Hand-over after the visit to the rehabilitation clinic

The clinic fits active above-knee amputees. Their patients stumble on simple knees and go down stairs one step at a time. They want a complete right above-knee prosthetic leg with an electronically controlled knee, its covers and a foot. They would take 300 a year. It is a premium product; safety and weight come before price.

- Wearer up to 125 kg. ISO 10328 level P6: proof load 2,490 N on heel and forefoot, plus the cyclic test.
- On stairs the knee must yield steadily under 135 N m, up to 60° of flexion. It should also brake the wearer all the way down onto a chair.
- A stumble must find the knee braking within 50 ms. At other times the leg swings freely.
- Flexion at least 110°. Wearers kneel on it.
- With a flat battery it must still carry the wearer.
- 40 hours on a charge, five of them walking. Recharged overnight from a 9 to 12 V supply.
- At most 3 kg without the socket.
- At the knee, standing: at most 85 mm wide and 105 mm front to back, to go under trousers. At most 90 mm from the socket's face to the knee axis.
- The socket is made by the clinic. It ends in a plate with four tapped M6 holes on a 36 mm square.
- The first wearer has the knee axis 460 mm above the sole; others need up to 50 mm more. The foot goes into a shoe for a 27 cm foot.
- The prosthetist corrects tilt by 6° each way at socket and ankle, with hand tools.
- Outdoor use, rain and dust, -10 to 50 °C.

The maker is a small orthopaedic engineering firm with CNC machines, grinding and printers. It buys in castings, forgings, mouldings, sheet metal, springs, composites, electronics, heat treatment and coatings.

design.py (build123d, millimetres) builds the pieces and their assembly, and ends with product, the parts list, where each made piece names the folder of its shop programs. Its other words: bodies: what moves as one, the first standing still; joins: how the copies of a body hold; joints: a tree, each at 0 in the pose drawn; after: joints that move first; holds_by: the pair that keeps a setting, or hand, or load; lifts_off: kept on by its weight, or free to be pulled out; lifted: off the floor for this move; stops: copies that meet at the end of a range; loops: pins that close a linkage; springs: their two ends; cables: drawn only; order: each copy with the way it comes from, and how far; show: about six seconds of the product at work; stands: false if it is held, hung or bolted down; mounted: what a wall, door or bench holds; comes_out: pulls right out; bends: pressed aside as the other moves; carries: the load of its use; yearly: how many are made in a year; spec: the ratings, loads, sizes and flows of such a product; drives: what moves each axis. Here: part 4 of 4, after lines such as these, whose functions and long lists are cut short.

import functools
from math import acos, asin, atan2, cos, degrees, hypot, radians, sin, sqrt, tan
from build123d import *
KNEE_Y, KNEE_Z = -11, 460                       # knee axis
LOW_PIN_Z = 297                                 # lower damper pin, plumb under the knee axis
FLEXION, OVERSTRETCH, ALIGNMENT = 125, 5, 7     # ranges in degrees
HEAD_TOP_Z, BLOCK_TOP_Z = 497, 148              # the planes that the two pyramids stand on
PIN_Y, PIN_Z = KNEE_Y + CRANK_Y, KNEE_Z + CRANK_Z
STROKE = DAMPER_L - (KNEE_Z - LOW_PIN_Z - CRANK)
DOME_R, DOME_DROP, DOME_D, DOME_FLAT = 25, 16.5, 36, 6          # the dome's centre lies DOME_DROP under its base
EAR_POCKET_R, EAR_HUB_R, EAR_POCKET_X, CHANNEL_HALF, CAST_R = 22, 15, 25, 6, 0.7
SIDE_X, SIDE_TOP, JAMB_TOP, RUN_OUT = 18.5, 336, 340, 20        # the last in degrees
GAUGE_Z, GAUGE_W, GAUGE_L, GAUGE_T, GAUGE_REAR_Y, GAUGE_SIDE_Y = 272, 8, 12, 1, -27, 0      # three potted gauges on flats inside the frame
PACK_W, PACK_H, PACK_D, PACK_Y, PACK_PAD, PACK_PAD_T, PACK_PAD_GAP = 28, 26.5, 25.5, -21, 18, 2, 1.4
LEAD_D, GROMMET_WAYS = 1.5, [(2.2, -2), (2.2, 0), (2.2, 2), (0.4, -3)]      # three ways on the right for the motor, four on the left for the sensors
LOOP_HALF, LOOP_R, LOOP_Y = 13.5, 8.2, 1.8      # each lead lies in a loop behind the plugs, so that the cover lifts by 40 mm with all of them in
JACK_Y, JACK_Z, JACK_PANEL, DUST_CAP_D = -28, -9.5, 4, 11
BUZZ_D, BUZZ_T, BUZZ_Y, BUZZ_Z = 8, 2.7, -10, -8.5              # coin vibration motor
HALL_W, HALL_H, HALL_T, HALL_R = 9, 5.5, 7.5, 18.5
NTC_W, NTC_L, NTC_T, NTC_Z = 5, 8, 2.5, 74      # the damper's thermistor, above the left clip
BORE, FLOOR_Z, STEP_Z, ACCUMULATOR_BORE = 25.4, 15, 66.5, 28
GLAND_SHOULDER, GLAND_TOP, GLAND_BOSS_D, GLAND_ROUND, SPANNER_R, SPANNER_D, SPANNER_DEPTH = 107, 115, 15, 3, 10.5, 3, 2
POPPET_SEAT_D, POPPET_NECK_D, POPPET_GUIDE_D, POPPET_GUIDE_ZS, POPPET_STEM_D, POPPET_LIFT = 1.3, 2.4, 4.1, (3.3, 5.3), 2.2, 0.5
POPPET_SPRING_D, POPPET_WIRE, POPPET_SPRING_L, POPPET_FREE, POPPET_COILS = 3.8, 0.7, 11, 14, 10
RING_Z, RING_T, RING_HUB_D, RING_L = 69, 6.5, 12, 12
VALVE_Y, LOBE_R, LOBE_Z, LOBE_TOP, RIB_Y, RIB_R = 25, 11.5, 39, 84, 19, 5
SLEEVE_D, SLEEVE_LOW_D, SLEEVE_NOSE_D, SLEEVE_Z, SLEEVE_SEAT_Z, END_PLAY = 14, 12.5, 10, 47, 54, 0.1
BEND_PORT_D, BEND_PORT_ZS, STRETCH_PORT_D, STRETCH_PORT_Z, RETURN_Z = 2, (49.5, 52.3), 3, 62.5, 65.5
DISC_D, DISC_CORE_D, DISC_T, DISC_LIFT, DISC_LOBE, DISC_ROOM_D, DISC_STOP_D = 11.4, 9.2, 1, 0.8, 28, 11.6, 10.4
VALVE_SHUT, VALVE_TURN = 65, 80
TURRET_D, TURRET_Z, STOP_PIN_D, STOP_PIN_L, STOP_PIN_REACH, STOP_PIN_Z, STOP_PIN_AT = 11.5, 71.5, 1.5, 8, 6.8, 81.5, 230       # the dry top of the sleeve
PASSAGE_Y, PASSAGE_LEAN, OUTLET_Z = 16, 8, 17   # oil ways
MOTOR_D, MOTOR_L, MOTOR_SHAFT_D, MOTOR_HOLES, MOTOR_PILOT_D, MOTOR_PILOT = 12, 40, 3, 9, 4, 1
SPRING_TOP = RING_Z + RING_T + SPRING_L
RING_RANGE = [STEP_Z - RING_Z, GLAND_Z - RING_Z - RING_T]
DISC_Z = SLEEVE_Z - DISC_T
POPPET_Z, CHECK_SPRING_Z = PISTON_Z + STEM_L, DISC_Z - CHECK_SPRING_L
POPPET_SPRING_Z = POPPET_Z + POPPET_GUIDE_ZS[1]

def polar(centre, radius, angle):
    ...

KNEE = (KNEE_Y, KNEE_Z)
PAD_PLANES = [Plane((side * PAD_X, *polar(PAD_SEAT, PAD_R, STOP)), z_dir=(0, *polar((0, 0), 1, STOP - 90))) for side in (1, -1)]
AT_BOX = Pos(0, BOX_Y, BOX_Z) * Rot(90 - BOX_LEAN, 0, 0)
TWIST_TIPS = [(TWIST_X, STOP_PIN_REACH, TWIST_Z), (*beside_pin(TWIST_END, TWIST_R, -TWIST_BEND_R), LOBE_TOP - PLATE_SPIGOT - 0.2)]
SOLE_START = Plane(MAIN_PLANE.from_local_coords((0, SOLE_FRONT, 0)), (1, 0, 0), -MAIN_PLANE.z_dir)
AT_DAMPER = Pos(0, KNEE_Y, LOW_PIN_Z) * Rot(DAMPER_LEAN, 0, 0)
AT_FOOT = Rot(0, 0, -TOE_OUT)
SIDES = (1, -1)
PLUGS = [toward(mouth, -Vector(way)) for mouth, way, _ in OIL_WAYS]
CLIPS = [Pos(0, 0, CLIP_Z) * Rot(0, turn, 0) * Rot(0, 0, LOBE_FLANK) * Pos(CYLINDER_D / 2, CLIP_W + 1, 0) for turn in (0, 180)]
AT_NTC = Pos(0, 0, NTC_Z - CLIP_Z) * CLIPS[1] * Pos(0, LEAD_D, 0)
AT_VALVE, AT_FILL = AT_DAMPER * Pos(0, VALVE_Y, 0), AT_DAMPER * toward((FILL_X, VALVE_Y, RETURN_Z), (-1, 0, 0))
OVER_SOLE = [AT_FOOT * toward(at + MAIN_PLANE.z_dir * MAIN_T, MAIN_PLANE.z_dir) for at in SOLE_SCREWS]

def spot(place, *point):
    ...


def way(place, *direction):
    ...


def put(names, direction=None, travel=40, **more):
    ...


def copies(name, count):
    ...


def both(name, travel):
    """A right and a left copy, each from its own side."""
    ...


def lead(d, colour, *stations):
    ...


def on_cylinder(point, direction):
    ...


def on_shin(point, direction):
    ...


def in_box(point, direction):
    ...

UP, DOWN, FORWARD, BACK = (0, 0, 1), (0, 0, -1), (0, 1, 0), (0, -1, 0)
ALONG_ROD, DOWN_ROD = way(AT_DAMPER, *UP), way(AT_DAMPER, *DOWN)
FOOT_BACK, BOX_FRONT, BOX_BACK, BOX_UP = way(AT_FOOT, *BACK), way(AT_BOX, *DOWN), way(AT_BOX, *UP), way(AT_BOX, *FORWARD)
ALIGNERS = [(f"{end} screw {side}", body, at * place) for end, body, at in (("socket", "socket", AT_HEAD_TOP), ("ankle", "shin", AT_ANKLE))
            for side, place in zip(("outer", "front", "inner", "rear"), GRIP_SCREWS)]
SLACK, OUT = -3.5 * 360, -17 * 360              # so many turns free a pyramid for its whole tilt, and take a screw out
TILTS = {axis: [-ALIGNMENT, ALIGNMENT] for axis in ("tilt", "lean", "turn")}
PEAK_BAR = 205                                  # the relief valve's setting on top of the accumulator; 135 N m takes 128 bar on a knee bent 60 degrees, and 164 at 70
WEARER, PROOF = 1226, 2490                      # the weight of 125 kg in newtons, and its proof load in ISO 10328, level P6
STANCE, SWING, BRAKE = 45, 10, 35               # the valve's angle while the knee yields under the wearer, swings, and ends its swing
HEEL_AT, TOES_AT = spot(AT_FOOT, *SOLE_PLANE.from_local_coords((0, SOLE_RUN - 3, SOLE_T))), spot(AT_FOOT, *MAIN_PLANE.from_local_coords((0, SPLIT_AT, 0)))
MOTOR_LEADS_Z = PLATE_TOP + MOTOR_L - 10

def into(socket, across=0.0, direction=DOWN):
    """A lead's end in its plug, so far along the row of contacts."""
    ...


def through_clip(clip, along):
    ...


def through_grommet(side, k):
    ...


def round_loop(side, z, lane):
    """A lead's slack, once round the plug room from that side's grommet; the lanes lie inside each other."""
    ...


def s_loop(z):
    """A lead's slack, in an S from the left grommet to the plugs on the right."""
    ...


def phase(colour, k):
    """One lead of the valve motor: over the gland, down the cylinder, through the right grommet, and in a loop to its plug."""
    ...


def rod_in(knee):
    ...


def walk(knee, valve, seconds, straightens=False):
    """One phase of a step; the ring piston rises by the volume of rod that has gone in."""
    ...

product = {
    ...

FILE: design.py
    "joints": [
        *({"name": name, "type": "screw", "on": body, "moves": name, "at": spot(place, 0, 0, 0), "axis": way(place, *DOWN), "pitch": 1.25, "range": [OUT, 0], "comes_out": True}
          for name, body, place in ALIGNERS),
        # With its four screws backed off, a receiver only rests on its dome: it tilts there, and lifts off.
        {"name": "socket alignment", "type": "ball", "on": "thigh", "moves": "socket", "at": [0, 0, HEAD_TOP_Z - DOME_DROP], "axis": list(UP),
         "range": TILTS, "after": {name: SLACK for name, _, _ in ALIGNERS[:4]}, "holds_by": ["Alignment screw-1", "Knee pyramid-1"], "lifts_off": True},
        # The hip swings the leg and the damper only brakes it, so the knee has no drive. The head meets its bumper at 0, and load on the toes squeezes that.
        # The damper's lever is 21 to 29 mm up to 60 degrees, and passes its dead centre at 98, where the wearer sits.
        # What holds the knee is the oil that the piston's seal shuts in behind a shut valve; with the valve open it swings
        {"name": "knee", "type": "hinge", "on": "thigh", "moves": "shin", "at": [0, *KNEE], "axis": [-1, 0, 0], "range": [-OVERSTRETCH, FLEXION], "holds_by": ["Piston seal-1", "Cylinder-1"], "lifted": True},
        {"name": "damper swing", "type": "hinge", "on": "shin", "moves": "cylinder", "at": [0, KNEE_Y, LOW_PIN_Z], "axis": [1, 0, 0]},
        {"name": "piston", "type": "slide", "on": "cylinder", "moves": "rod", "at": spot(AT_DAMPER, 0, 0, GLAND_TOP), "axis": DOWN_ROD, "range": [rod_in(-OVERSTRETCH), STROKE]},
        {"name": "relief valve", "type": "slide", "on": "rod", "moves": "poppet", "at": spot(AT_DAMPER, 0, 0, POPPET_SPRING_Z), "axis": ALONG_ROD, "range": [0, POPPET_LIFT], "holds_by": "load"},
        {"name": "check valve", "type": "slide", "on": "cylinder", "moves": "check disc", "at": spot(AT_VALVE, 0, 0, DISC_Z), "axis": DOWN_ROD, "range": [0, DISC_LIFT], "holds_by": "load"},
        {"name": "accumulator", "type": "slide", "on": "cylinder", "moves": "ring piston", "at": spot(AT_DAMPER, 0, 0, RING_Z), "axis": ALONG_ROD, "range": RING_RANGE, "holds_by": "load"},
        {"name": "valve", "type": "hinge", "on": "cylinder", "moves": "spool", "at": spot(AT_VALVE, 0, 0, SLEEVE_SEAT_Z), "axis": ALONG_ROD, "range": [0, VALVE_TURN]},
        {"name": "ankle alignment", "type": "ball", "on": "shin", "moves": "foot", "at": [0, 0, BLOCK_TOP_Z - DOME_DROP], "axis": list(DOWN), "lifted": True,
         "range": TILTS, "after": {name: SLACK for name, _, _ in ALIGNERS[4:]}, "holds_by": ["Alignment screw-5", "Foot block-1"], "lifts_off": True},
    ],
    "loops": [{"between": ["rod", "thigh"], "at": [0, PIN_Y, PIN_Z], "axis": [1, 0, 0]}],
    "stops": [{"joint": "knee", "at": -OVERSTRETCH, "between": ["Knee head-1", "Shin frame-1"]}, {"joint": "knee", "at": FLEXION, "between": ["Knee head-1", "Flexion bumper-1"]},
              {"joint": "accumulator", "at": RING_RANGE[0], "between": ["Accumulator piston-1", "Cylinder-1"]}, {"joint": "accumulator", "at": RING_RANGE[1], "between": ["Accumulator piston-1", "Gland-1"]},
              {"joint": "check valve", "at": 0, "between": ["Check valve disc-1", "Valve sleeve-1"]}, {"joint": "check valve", "at": DISC_LIFT, "between": ["Check valve disc-1", "Cylinder-1"]},
              {"joint": "relief valve", "at": 0, "between": ["Relief poppet-1", "Piston bolt, thread lock-1"]}, {"joint": "relief valve", "at": POPPET_LIFT, "between": ["Relief poppet-1", "Piston rod-1"]},
              *({"joint": "valve", "at": at, "between": ["Valve stop pin-1", "Valve sleeve-1"]} for at in (0, VALVE_TURN))],
    "bends": [["Extension bumper-1", "Knee head-1"]],
    "springs": [{"copy": "Accumulator spring-1", "from": ["ring piston", spot(AT_DAMPER, 0, 0, RING_Z + RING_T)], "to": ["cylinder", spot(AT_DAMPER, 0, 0, SPRING_TOP)]},
                {"copy": "Check valve spring-1", "from": ["cylinder", spot(AT_VALVE, 0, 0, CHECK_SPRING_Z)], "to": ["check disc", spot(AT_VALVE, 0, 0, DISC_Z)]},
                {"copy": "Relief spring-1", "from": ["poppet", spot(AT_DAMPER, 0, 0, POPPET_SPRING_Z)], "to": ["rod", spot(AT_DAMPER, 0, 0, POPPET_SPRING_Z + POPPET_SPRING_L)]},
                {"copy": "Valve return spring-1", "from": ["cylinder", spot(AT_VALVE, *TWIST_TIPS[0])], "to": ["spool", spot(AT_VALVE, *TWIST_TIPS[1])]}],
    # 2.3 mN m/A x 64 x 0.7, at 0.7 A and 1 A; 28,000 rpm at the motor shuts the valve in 25 ms.
    # Without current the return spring turns the spool to its stop, where the knee still carries the wearer; the encoder counts from there.
    "drives": [{"joint": "valve", "by": ["Valve motor-1", "Valve motor shaft-1"], "rated": 0.07, "peak": 0.1, "speed": 2600}],
    # Rails   VBAT 6 to 8.4 V from the pack (J1), through fuse F1 of 1.5 A, 1 A peak
    #         VIN 9 to 12 V from the socket (J2), through diode D1; charger U8 gives the pack 0.25 A to 8.4 V, at 0 to 40 C by the pack's thermistor
    #         +3V3 from regulator U2, 0.15 A; encoder, angle sensor and gauges, 20 mA, return through switch Q2, which is closed while the bridge is awake
    # Valve motor, 1 A peak     three-phase bridge U3    J3, red, green and black leads
    # Valve encoder             controller U1, timer     J4, five cores
    # Knee angle sensor         U1, analogue input       J5, three cores
    # Strain gauges             amplifiers U5 and U6     J6, four cores; the two side gauges in parallel are the front channel
    # Vibration alarm           Q1, from VBAT at 40%     J7, red and blue leads
    # Damper thermistor         U1, analogue input       J8, two cores; the alarm warns from 70 C, and from 85 the valve is left to its spring
    # Inertial sensor U4, beeper BZ1 and the Bluetooth module U7, through which the prosthetist sets and zeroes the knee, are on the board.
    # There is no stop button: a low pack, a broken lead or the watchdog's reset leaves the valve to its spring.
    # Walking takes 0.75 W: sensors 0.15, controller 0.1, and the motor 0.5, which holds the valve against its spring.
    # Standing and sitting take 0.035 W: the motor is off, the valve lies at its stop, and the sensors are on for 1 ms in 10.
    # Forty hours with five of walking so take 5 of the pack's 6.3 Wh. Laid aside it draws 0.4 mA, until the inertial sensor wakes it.
    "cables": [
        phase("red", 0), phase("green", 1), phase("black", 2),
        lead(LEAD_D, "black", on_cylinder((-MOTOR_D / 2, VALVE_Y, MOTOR_LEADS_Z), (-1, -0.3, -0.4)), on_cylinder((-15, 19, 107), (-0.35, -0.4, -1)), on_cylinder((-18.6, 8, 88), DOWN),
             on_cylinder((-18.6, 7, NTC_Z), DOWN), through_clip(CLIPS[1], -LEAD_D), on_cylinder((-17.2, 10.5, 37), (0.1, 0.15, -1)), *through_grommet(-1, 1), *s_loop(11.4), in_box((12.3, 6, 9.3), (0.1, -1, -0.9)), into("encoder", 0, (-0.6, -0.2, -1))),
        lead(LEAD_D, "white", on_cylinder(spot(AT_NTC, NTC_T / 2, 0, NTC_L / 2), DOWN), through_clip(CLIPS[1], LEAD_D), on_cylinder((-17, 13.5, 37), (0.1, 0.15, -1)), *through_grommet(-1, 3),
             *round_loop(-1, 8.4, 0), into("thermistor")),
        lead(LEAD_D, "grey", on_shin((HALL_T / 2 - EAR_POCKET_X, KNEE_Y, KNEE_Z - HALL_R - HALL_H / 2), DOWN), on_shin((-23, KNEE_Y, 410), DOWN), on_shin((-23, -7, 362), DOWN),
             on_shin((-17.5, 2, 336), (0.2, 0.2, -1)), *through_grommet(-1, 2), *s_loop(13), in_box((12, 3, 12), (0, -1, -0.3)), into("angle")),
        lead(LEAD_D, "yellow", on_shin((GAUGE_T - SIDE_X, GAUGE_SIDE_Y, GAUGE_Z + GAUGE_L / 2), UP), on_shin((-17.3, 0.5, 295), UP), on_shin((-17.3, 1.5, 308), (0, 0.1, 1)),
             on_shin((-14.5, 7, 314.5), (0.5, 1, 0)), *through_grommet(-1, 0), *s_loop(9.8), in_box((13.3, 2, 8.5), (0, -1, -0.3)), in_box((13, -8, 6.8), BACK), into("gauges", 0, (-0.5, -1, -1))),
        *(lead(1.2, "yellow", on_shin((side * (SIDE_X - GAUGE_T / 2), GAUGE_SIDE_Y, GAUGE_Z - GAUGE_L / 2), DOWN), on_shin((side * 17.3, -8, 253), BACK),
               on_shin((side * 10, -20, 252), (-side, -0.7, 0)), on_shin((side * 2, GAUGE_REAR_Y + GAUGE_T, GAUGE_Z - GAUGE_L / 2), UP)) for side in SIDES),
        *(lead(1.1, colour, in_box((-11 - 1.2 * k, PACK_Y + PACK_H / 2, 16.3), FORWARD), in_box((-11 - 1.2 * k, LOOP_Y, 16.3), FORWARD), in_box((0, 9 + 1.2 * k, 16.3), (1, 0, 0)),
               in_box((12.5 + 1.2 * k, LOOP_Y, 16.3), BACK), in_box((6.5, -4.5 - 1.2 * k, 16.3), (-1, 0, 0)), into("pack", 2 * k)) for colour, k in (("red", -1), ("black", 0), ("white", 1))),
        *(lead(0.8, colour, in_box((k - 1, JACK_Y + 3.1, JACK_Z + 11.5), FORWARD), in_box((k - 4, -15, 5.5), (-0.1, 1, 0.1)), in_box((-6.5, -7 + k, 7.5), (-0.7, 0.7, 0.2)), into("charger", k, (-1, 0, -1)))
          for colour, k in (("red", -0.5), ("black", 0.5))),
        *(lead(0.8, colour, in_box((-BUZZ_D / 2, BUZZ_Y - k, BUZZ_Z + BUZZ_T / 2), (-1, -0.5, 0)), in_box((k - 7, -21, -4.5), (0, -1, 0.4)), in_box((k - 7, -23.8, 0), UP),
               in_box((k - 8.5, -19, 7.2), (-0.2, 1, 0.3)), into("alarm", k)) for colour, k in (("red", 0.5), ("blue", -0.5))),
    ],
    "order": [
        {"group": "piston", "steps": [put("Piston-1"), put("Seal energiser-1", DOWN_ROD, 10), put("Piston seal-1", DOWN_ROD, 10), put("Wear ring-1", ALONG_ROD, 10)]},
        {"group": "rod", "steps": [put("Piston rod-1"), put("Relief spring-1", DOWN_ROD, 25), put("Relief poppet-1", DOWN_ROD, 25), put("@piston", DOWN_ROD, 12), put("Piston bolt, thread lock-1", DOWN_ROD, 15)]},
        {"group": "ring piston", "steps": [put("Accumulator piston-1"), put("Back-up ring-1", ALONG_ROD, 10), put("Accumulator seal-1", DOWN_ROD, 10), put("Rod seal-1", DOWN_ROD, 10)]},
        {"group": "gland", "steps": [put("Gland-1"), put("Guide bush-1", DOWN_ROD, 35), put("Rod wiper-1", ALONG_ROD, 10), put("Vent membrane-2", (-1, 0, 0), 10)]},
        {"group": "rod end", "steps": [put("Rod end-1"), put("Eye bush-1", (1, 0, 0), 12), put("Eye journal-1", (1, 0, 0), 12)]},
        {"group": "spool", "steps": [put("Valve spool-1"), put("Spool washer-1", ALONG_ROD, 24), put("Spool seal-1", ALONG_ROD, 21)]},
        # the return spring is wound up and held while the stop pin goes in
        {"group": "sleeve", "steps": [put("Valve sleeve-1"), put("Lower sleeve seal-1", DOWN_ROD, 14), put("Upper sleeve seal-1", ALONG_ROD, 19), put("@spool", DOWN_ROD, 43),
                                      put("Valve return spring-1", ALONG_ROD, 18), put("Valve stop pin-1", way(AT_DAMPER, *polar((0, 0), 1, STOP_PIN_AT), 0), 12)]},
        {"group": "motor", "steps": [put("Motor plate-1"), put(["Valve motor-1", "Valve motor shaft-1"], ALONG_ROD, 15), put(["Motor screw, thread lock-1", "Motor screw, thread lock-2"], DOWN_ROD, 12),
                                     put("Sleeve dowel-1", DOWN_ROD, 10)]},
        {"group": "damper", "steps": [
            put("Cylinder-1"), *both("Lower eye bush", 15), *(put(f"Expander plug-{k + 1}", way(AT_DAMPER * place, *UP), 30) for k, place in enumerate(PLUGS)),
            put("Check valve spring-1", ALONG_ROD, 50), put("Check valve disc-1", ALONG_ROD, 45), put("@sleeve", ALONG_ROD, 45), put("@motor", ALONG_ROD, 20), put(copies("Plate screw, thread lock", 2), ALONG_ROD, 55),
            # filled and bled until the ring piston floats, and shut before the spring loads it; a press holds the spring down while the gland goes in; gland and rod end take thread lock
            put("@rod", ALONG_ROD, 75), put("@ring piston", ALONG_ROD, 90), put("Sealing washer-1", (-1, 0, 0), 15), put("Filling screw, thread sealant-1", (-1, 0, 0), 15),
            put("Accumulator spring-1", ALONG_ROD, 80), put("@gland", ALONG_ROD, 80), put("@rod end", ALONG_ROD, 15),
            *(put(f"Lead clip-{k + 1}", way(AT_DAMPER * place, 1, 0, 0), 10) for k, place in enumerate(CLIPS)), put("Damper thermistor-1", way(AT_DAMPER * AT_NTC, 1, 0, 0), 10)]},
        {"group": "head", "steps": [put("Knee head-1"), put("Ring magnet-1", (-1, 0, 0), 20), *both("Thrust washer", 20),
                                    put("Pyramid dowel-1", UP, 10), put("Knee pyramid-1", UP, 20), put("Pyramid bolt, thread lock-1", DOWN, 60)]},
        {"group": "housing", "steps": [put("Electronics housing-1"), put("Vent membrane-1", way(AT_BOX, *BACK), 15), put(["Grommet-1", "Sensor grommet-1"], BOX_UP, 25), put("Pack pad-1", BOX_FRONT, 40), put("Cover gasket-1", BOX_FRONT, 10)]},
        {"group": "electronics", "steps": [put("Electronics cover-1"), put("Vibration alarm-1", BOX_BACK, 20), put("Charging socket-1", BOX_FRONT, 20), put("Socket nut-1", BOX_BACK, 20), put("Dust cap-1", BOX_FRONT, 10),
                                           put("Control board-1", BOX_BACK, 20), put(copies("Board screw", 3), BOX_BACK, 15)]},
        {"group": "foot", "steps": [
            put("Main foot leaf-1"), put("Sole leaf-1", SOLE_START.z_dir, 20), put(copies("Sole screw, thread lock", 2), way(AT_FOOT, *SOLE_START.z_dir), 25),
            *(put(copies(name, 2), way(OVER_SOLE[0], *UP), 15) for name in ("Sole washer", "Sole nut")),
            put("Heel wedge-1", way(AT_FOOT, 1, 0, 0), 45), put("Leaf spacer-1", UP, 45), put("Upper foot leaf-1", way(AT_FOOT, 1, 0, 0), 55), put("Foot block-1", UP, 50), put("Clamp plate-1", FOOT_BACK, 15),
            put(["Leaf bolt, thread lock-1", "Leaf bolt, thread lock-2"], FOOT_BACK, 35), put("Bolt cap-1", FOOT_BACK, 15), put("Foot shell-1", way(AT_FOOT, 0, 1, -0.45), 220)]},
        put("Shin frame-1"), *both("Needle bearing", 22), put("Extension bumper-1", UP, 55),
        put(["Flexion bumper-1", "Flexion bumper-2"], PAD_PLANES[0].z_dir, 20), put("Knee angle sensor-1", path=[[12, 0, 0], [0, 0, 55]]),
        put("Strain gauge-1", FORWARD, 70), *(put(f"Strain gauge-{k + 2}", path=[[-8 * side, 0, 0], [0, 35, 0]]) for k, side in enumerate(SIDES)),
        put("@head", turn={"at": [0, *KNEE], "axis": [1, 0, 0], "angle": 70}, path=[[0, 0, 70]]), put("Main shaft-1", (1, 0, 0), 75), put("Shaft set screw, thread lock-1", BACK, 35), *both("Pivot cap", 16),
        put("@damper", turn={"at": [0, KNEE_Y, LOW_PIN_Z], "axis": [1, 0, 0], "angle": 8}, path=[[0, -6, 15], [0, -11, 12], [0, -70, 0]]),
        put("Lower damper pin-1", (1, 0, 0), 52), put("Pin retaining screw, thread lock-2", (-1, 0, 0), 15), put("Upper damper pin-1", (1, 0, 0), 50), put("Pin retaining screw, thread lock-1", (-1, 0, 0), 35),
        put("Shin tube-1", DOWN, 40), put(["Clamp screw-1", "Clamp screw-2"], (1, 0, 0), 35),
        # the leads go through the housing's grommets, and are plugged in, the pack's last, while the cover is held 40 mm off; their loops then fold in behind the plugs
        put("@housing", BOX_FRONT, 60), put("Battery pack-1", BOX_FRONT, 55), put("@electronics", BOX_FRONT, 35), put(copies("Cover screw, thread lock", 5)[2:], BOX_FRONT, 25),
        put("Knee cap-1", FORWARD, 35), put(copies("Cover screw, thread lock", 2), FORWARD, 25),
        put("Ankle adapter-1", DOWN, 30), put("Clamp screw-3", way(AT_FOOT, 1, 0, 0), 30), put("@foot", DOWN, 25), put("Socket adapter-1", UP, 25),
        *(put(f"Alignment screw-{k + 1}", way(place, *UP), 22) for k, (_, _, place) in enumerate(ALIGNERS)),
    ],
    "show": [*(step for _ in range(2) for step in (walk(0, STANCE, 0.2), walk(15, STANCE, 0.35), walk(-2, SWING, 0.35, True), walk(65, SWING, 0.5), walk(20, 0, 0.3, True), walk(0, BRAKE, 0.25, True))),
             walk(FLEXION, VALVE_TURN, 1.4), walk(0, 0, 1.1, True)],
    "stands": False,
    "mounted": ["Socket adapter-1"],
    "carries": [{"on": [leaf], "newtons": PROOF, "way": list(UP), "at": at} for leaf, at in (("Main foot leaf-1", TOES_AT), ("Sole leaf-1", HEEL_AT))],      # on the forefoot and on the heel
    "spec": {
        "grams": 2550,
        "volts": 7.4, "watts": 0.15, "run_hours": 40, "celsius": [-10, 50], "use": "outdoor",
        "mates": [["Socket adapter-1", "holes 36"]],
        "loads": [{"in": "Cylinder-1", "bar": PEAK_BAR}, {"joint": "knee", "newton_metres": 135},
                  {"on": "Sole leaf-1", "newtons": WEARER, "way": list(UP), "at": HEEL_AT},
                  {"on": "Main foot leaf-1", "newtons": WEARER, "way": list(UP), "at": TOES_AT}],
        "flows": [{"of": "hydraulic oil", "bar": PEAK_BAR, "in": spot(AT_DAMPER, 0, 0, OUTLET_Z), "out": spot(AT_DAMPER, 0, -BORE / 3, RETURN_Z), "open": {"valve": 0}, "shut": {"valve": VALVE_SHUT}, "bore": 1}],
    },
}
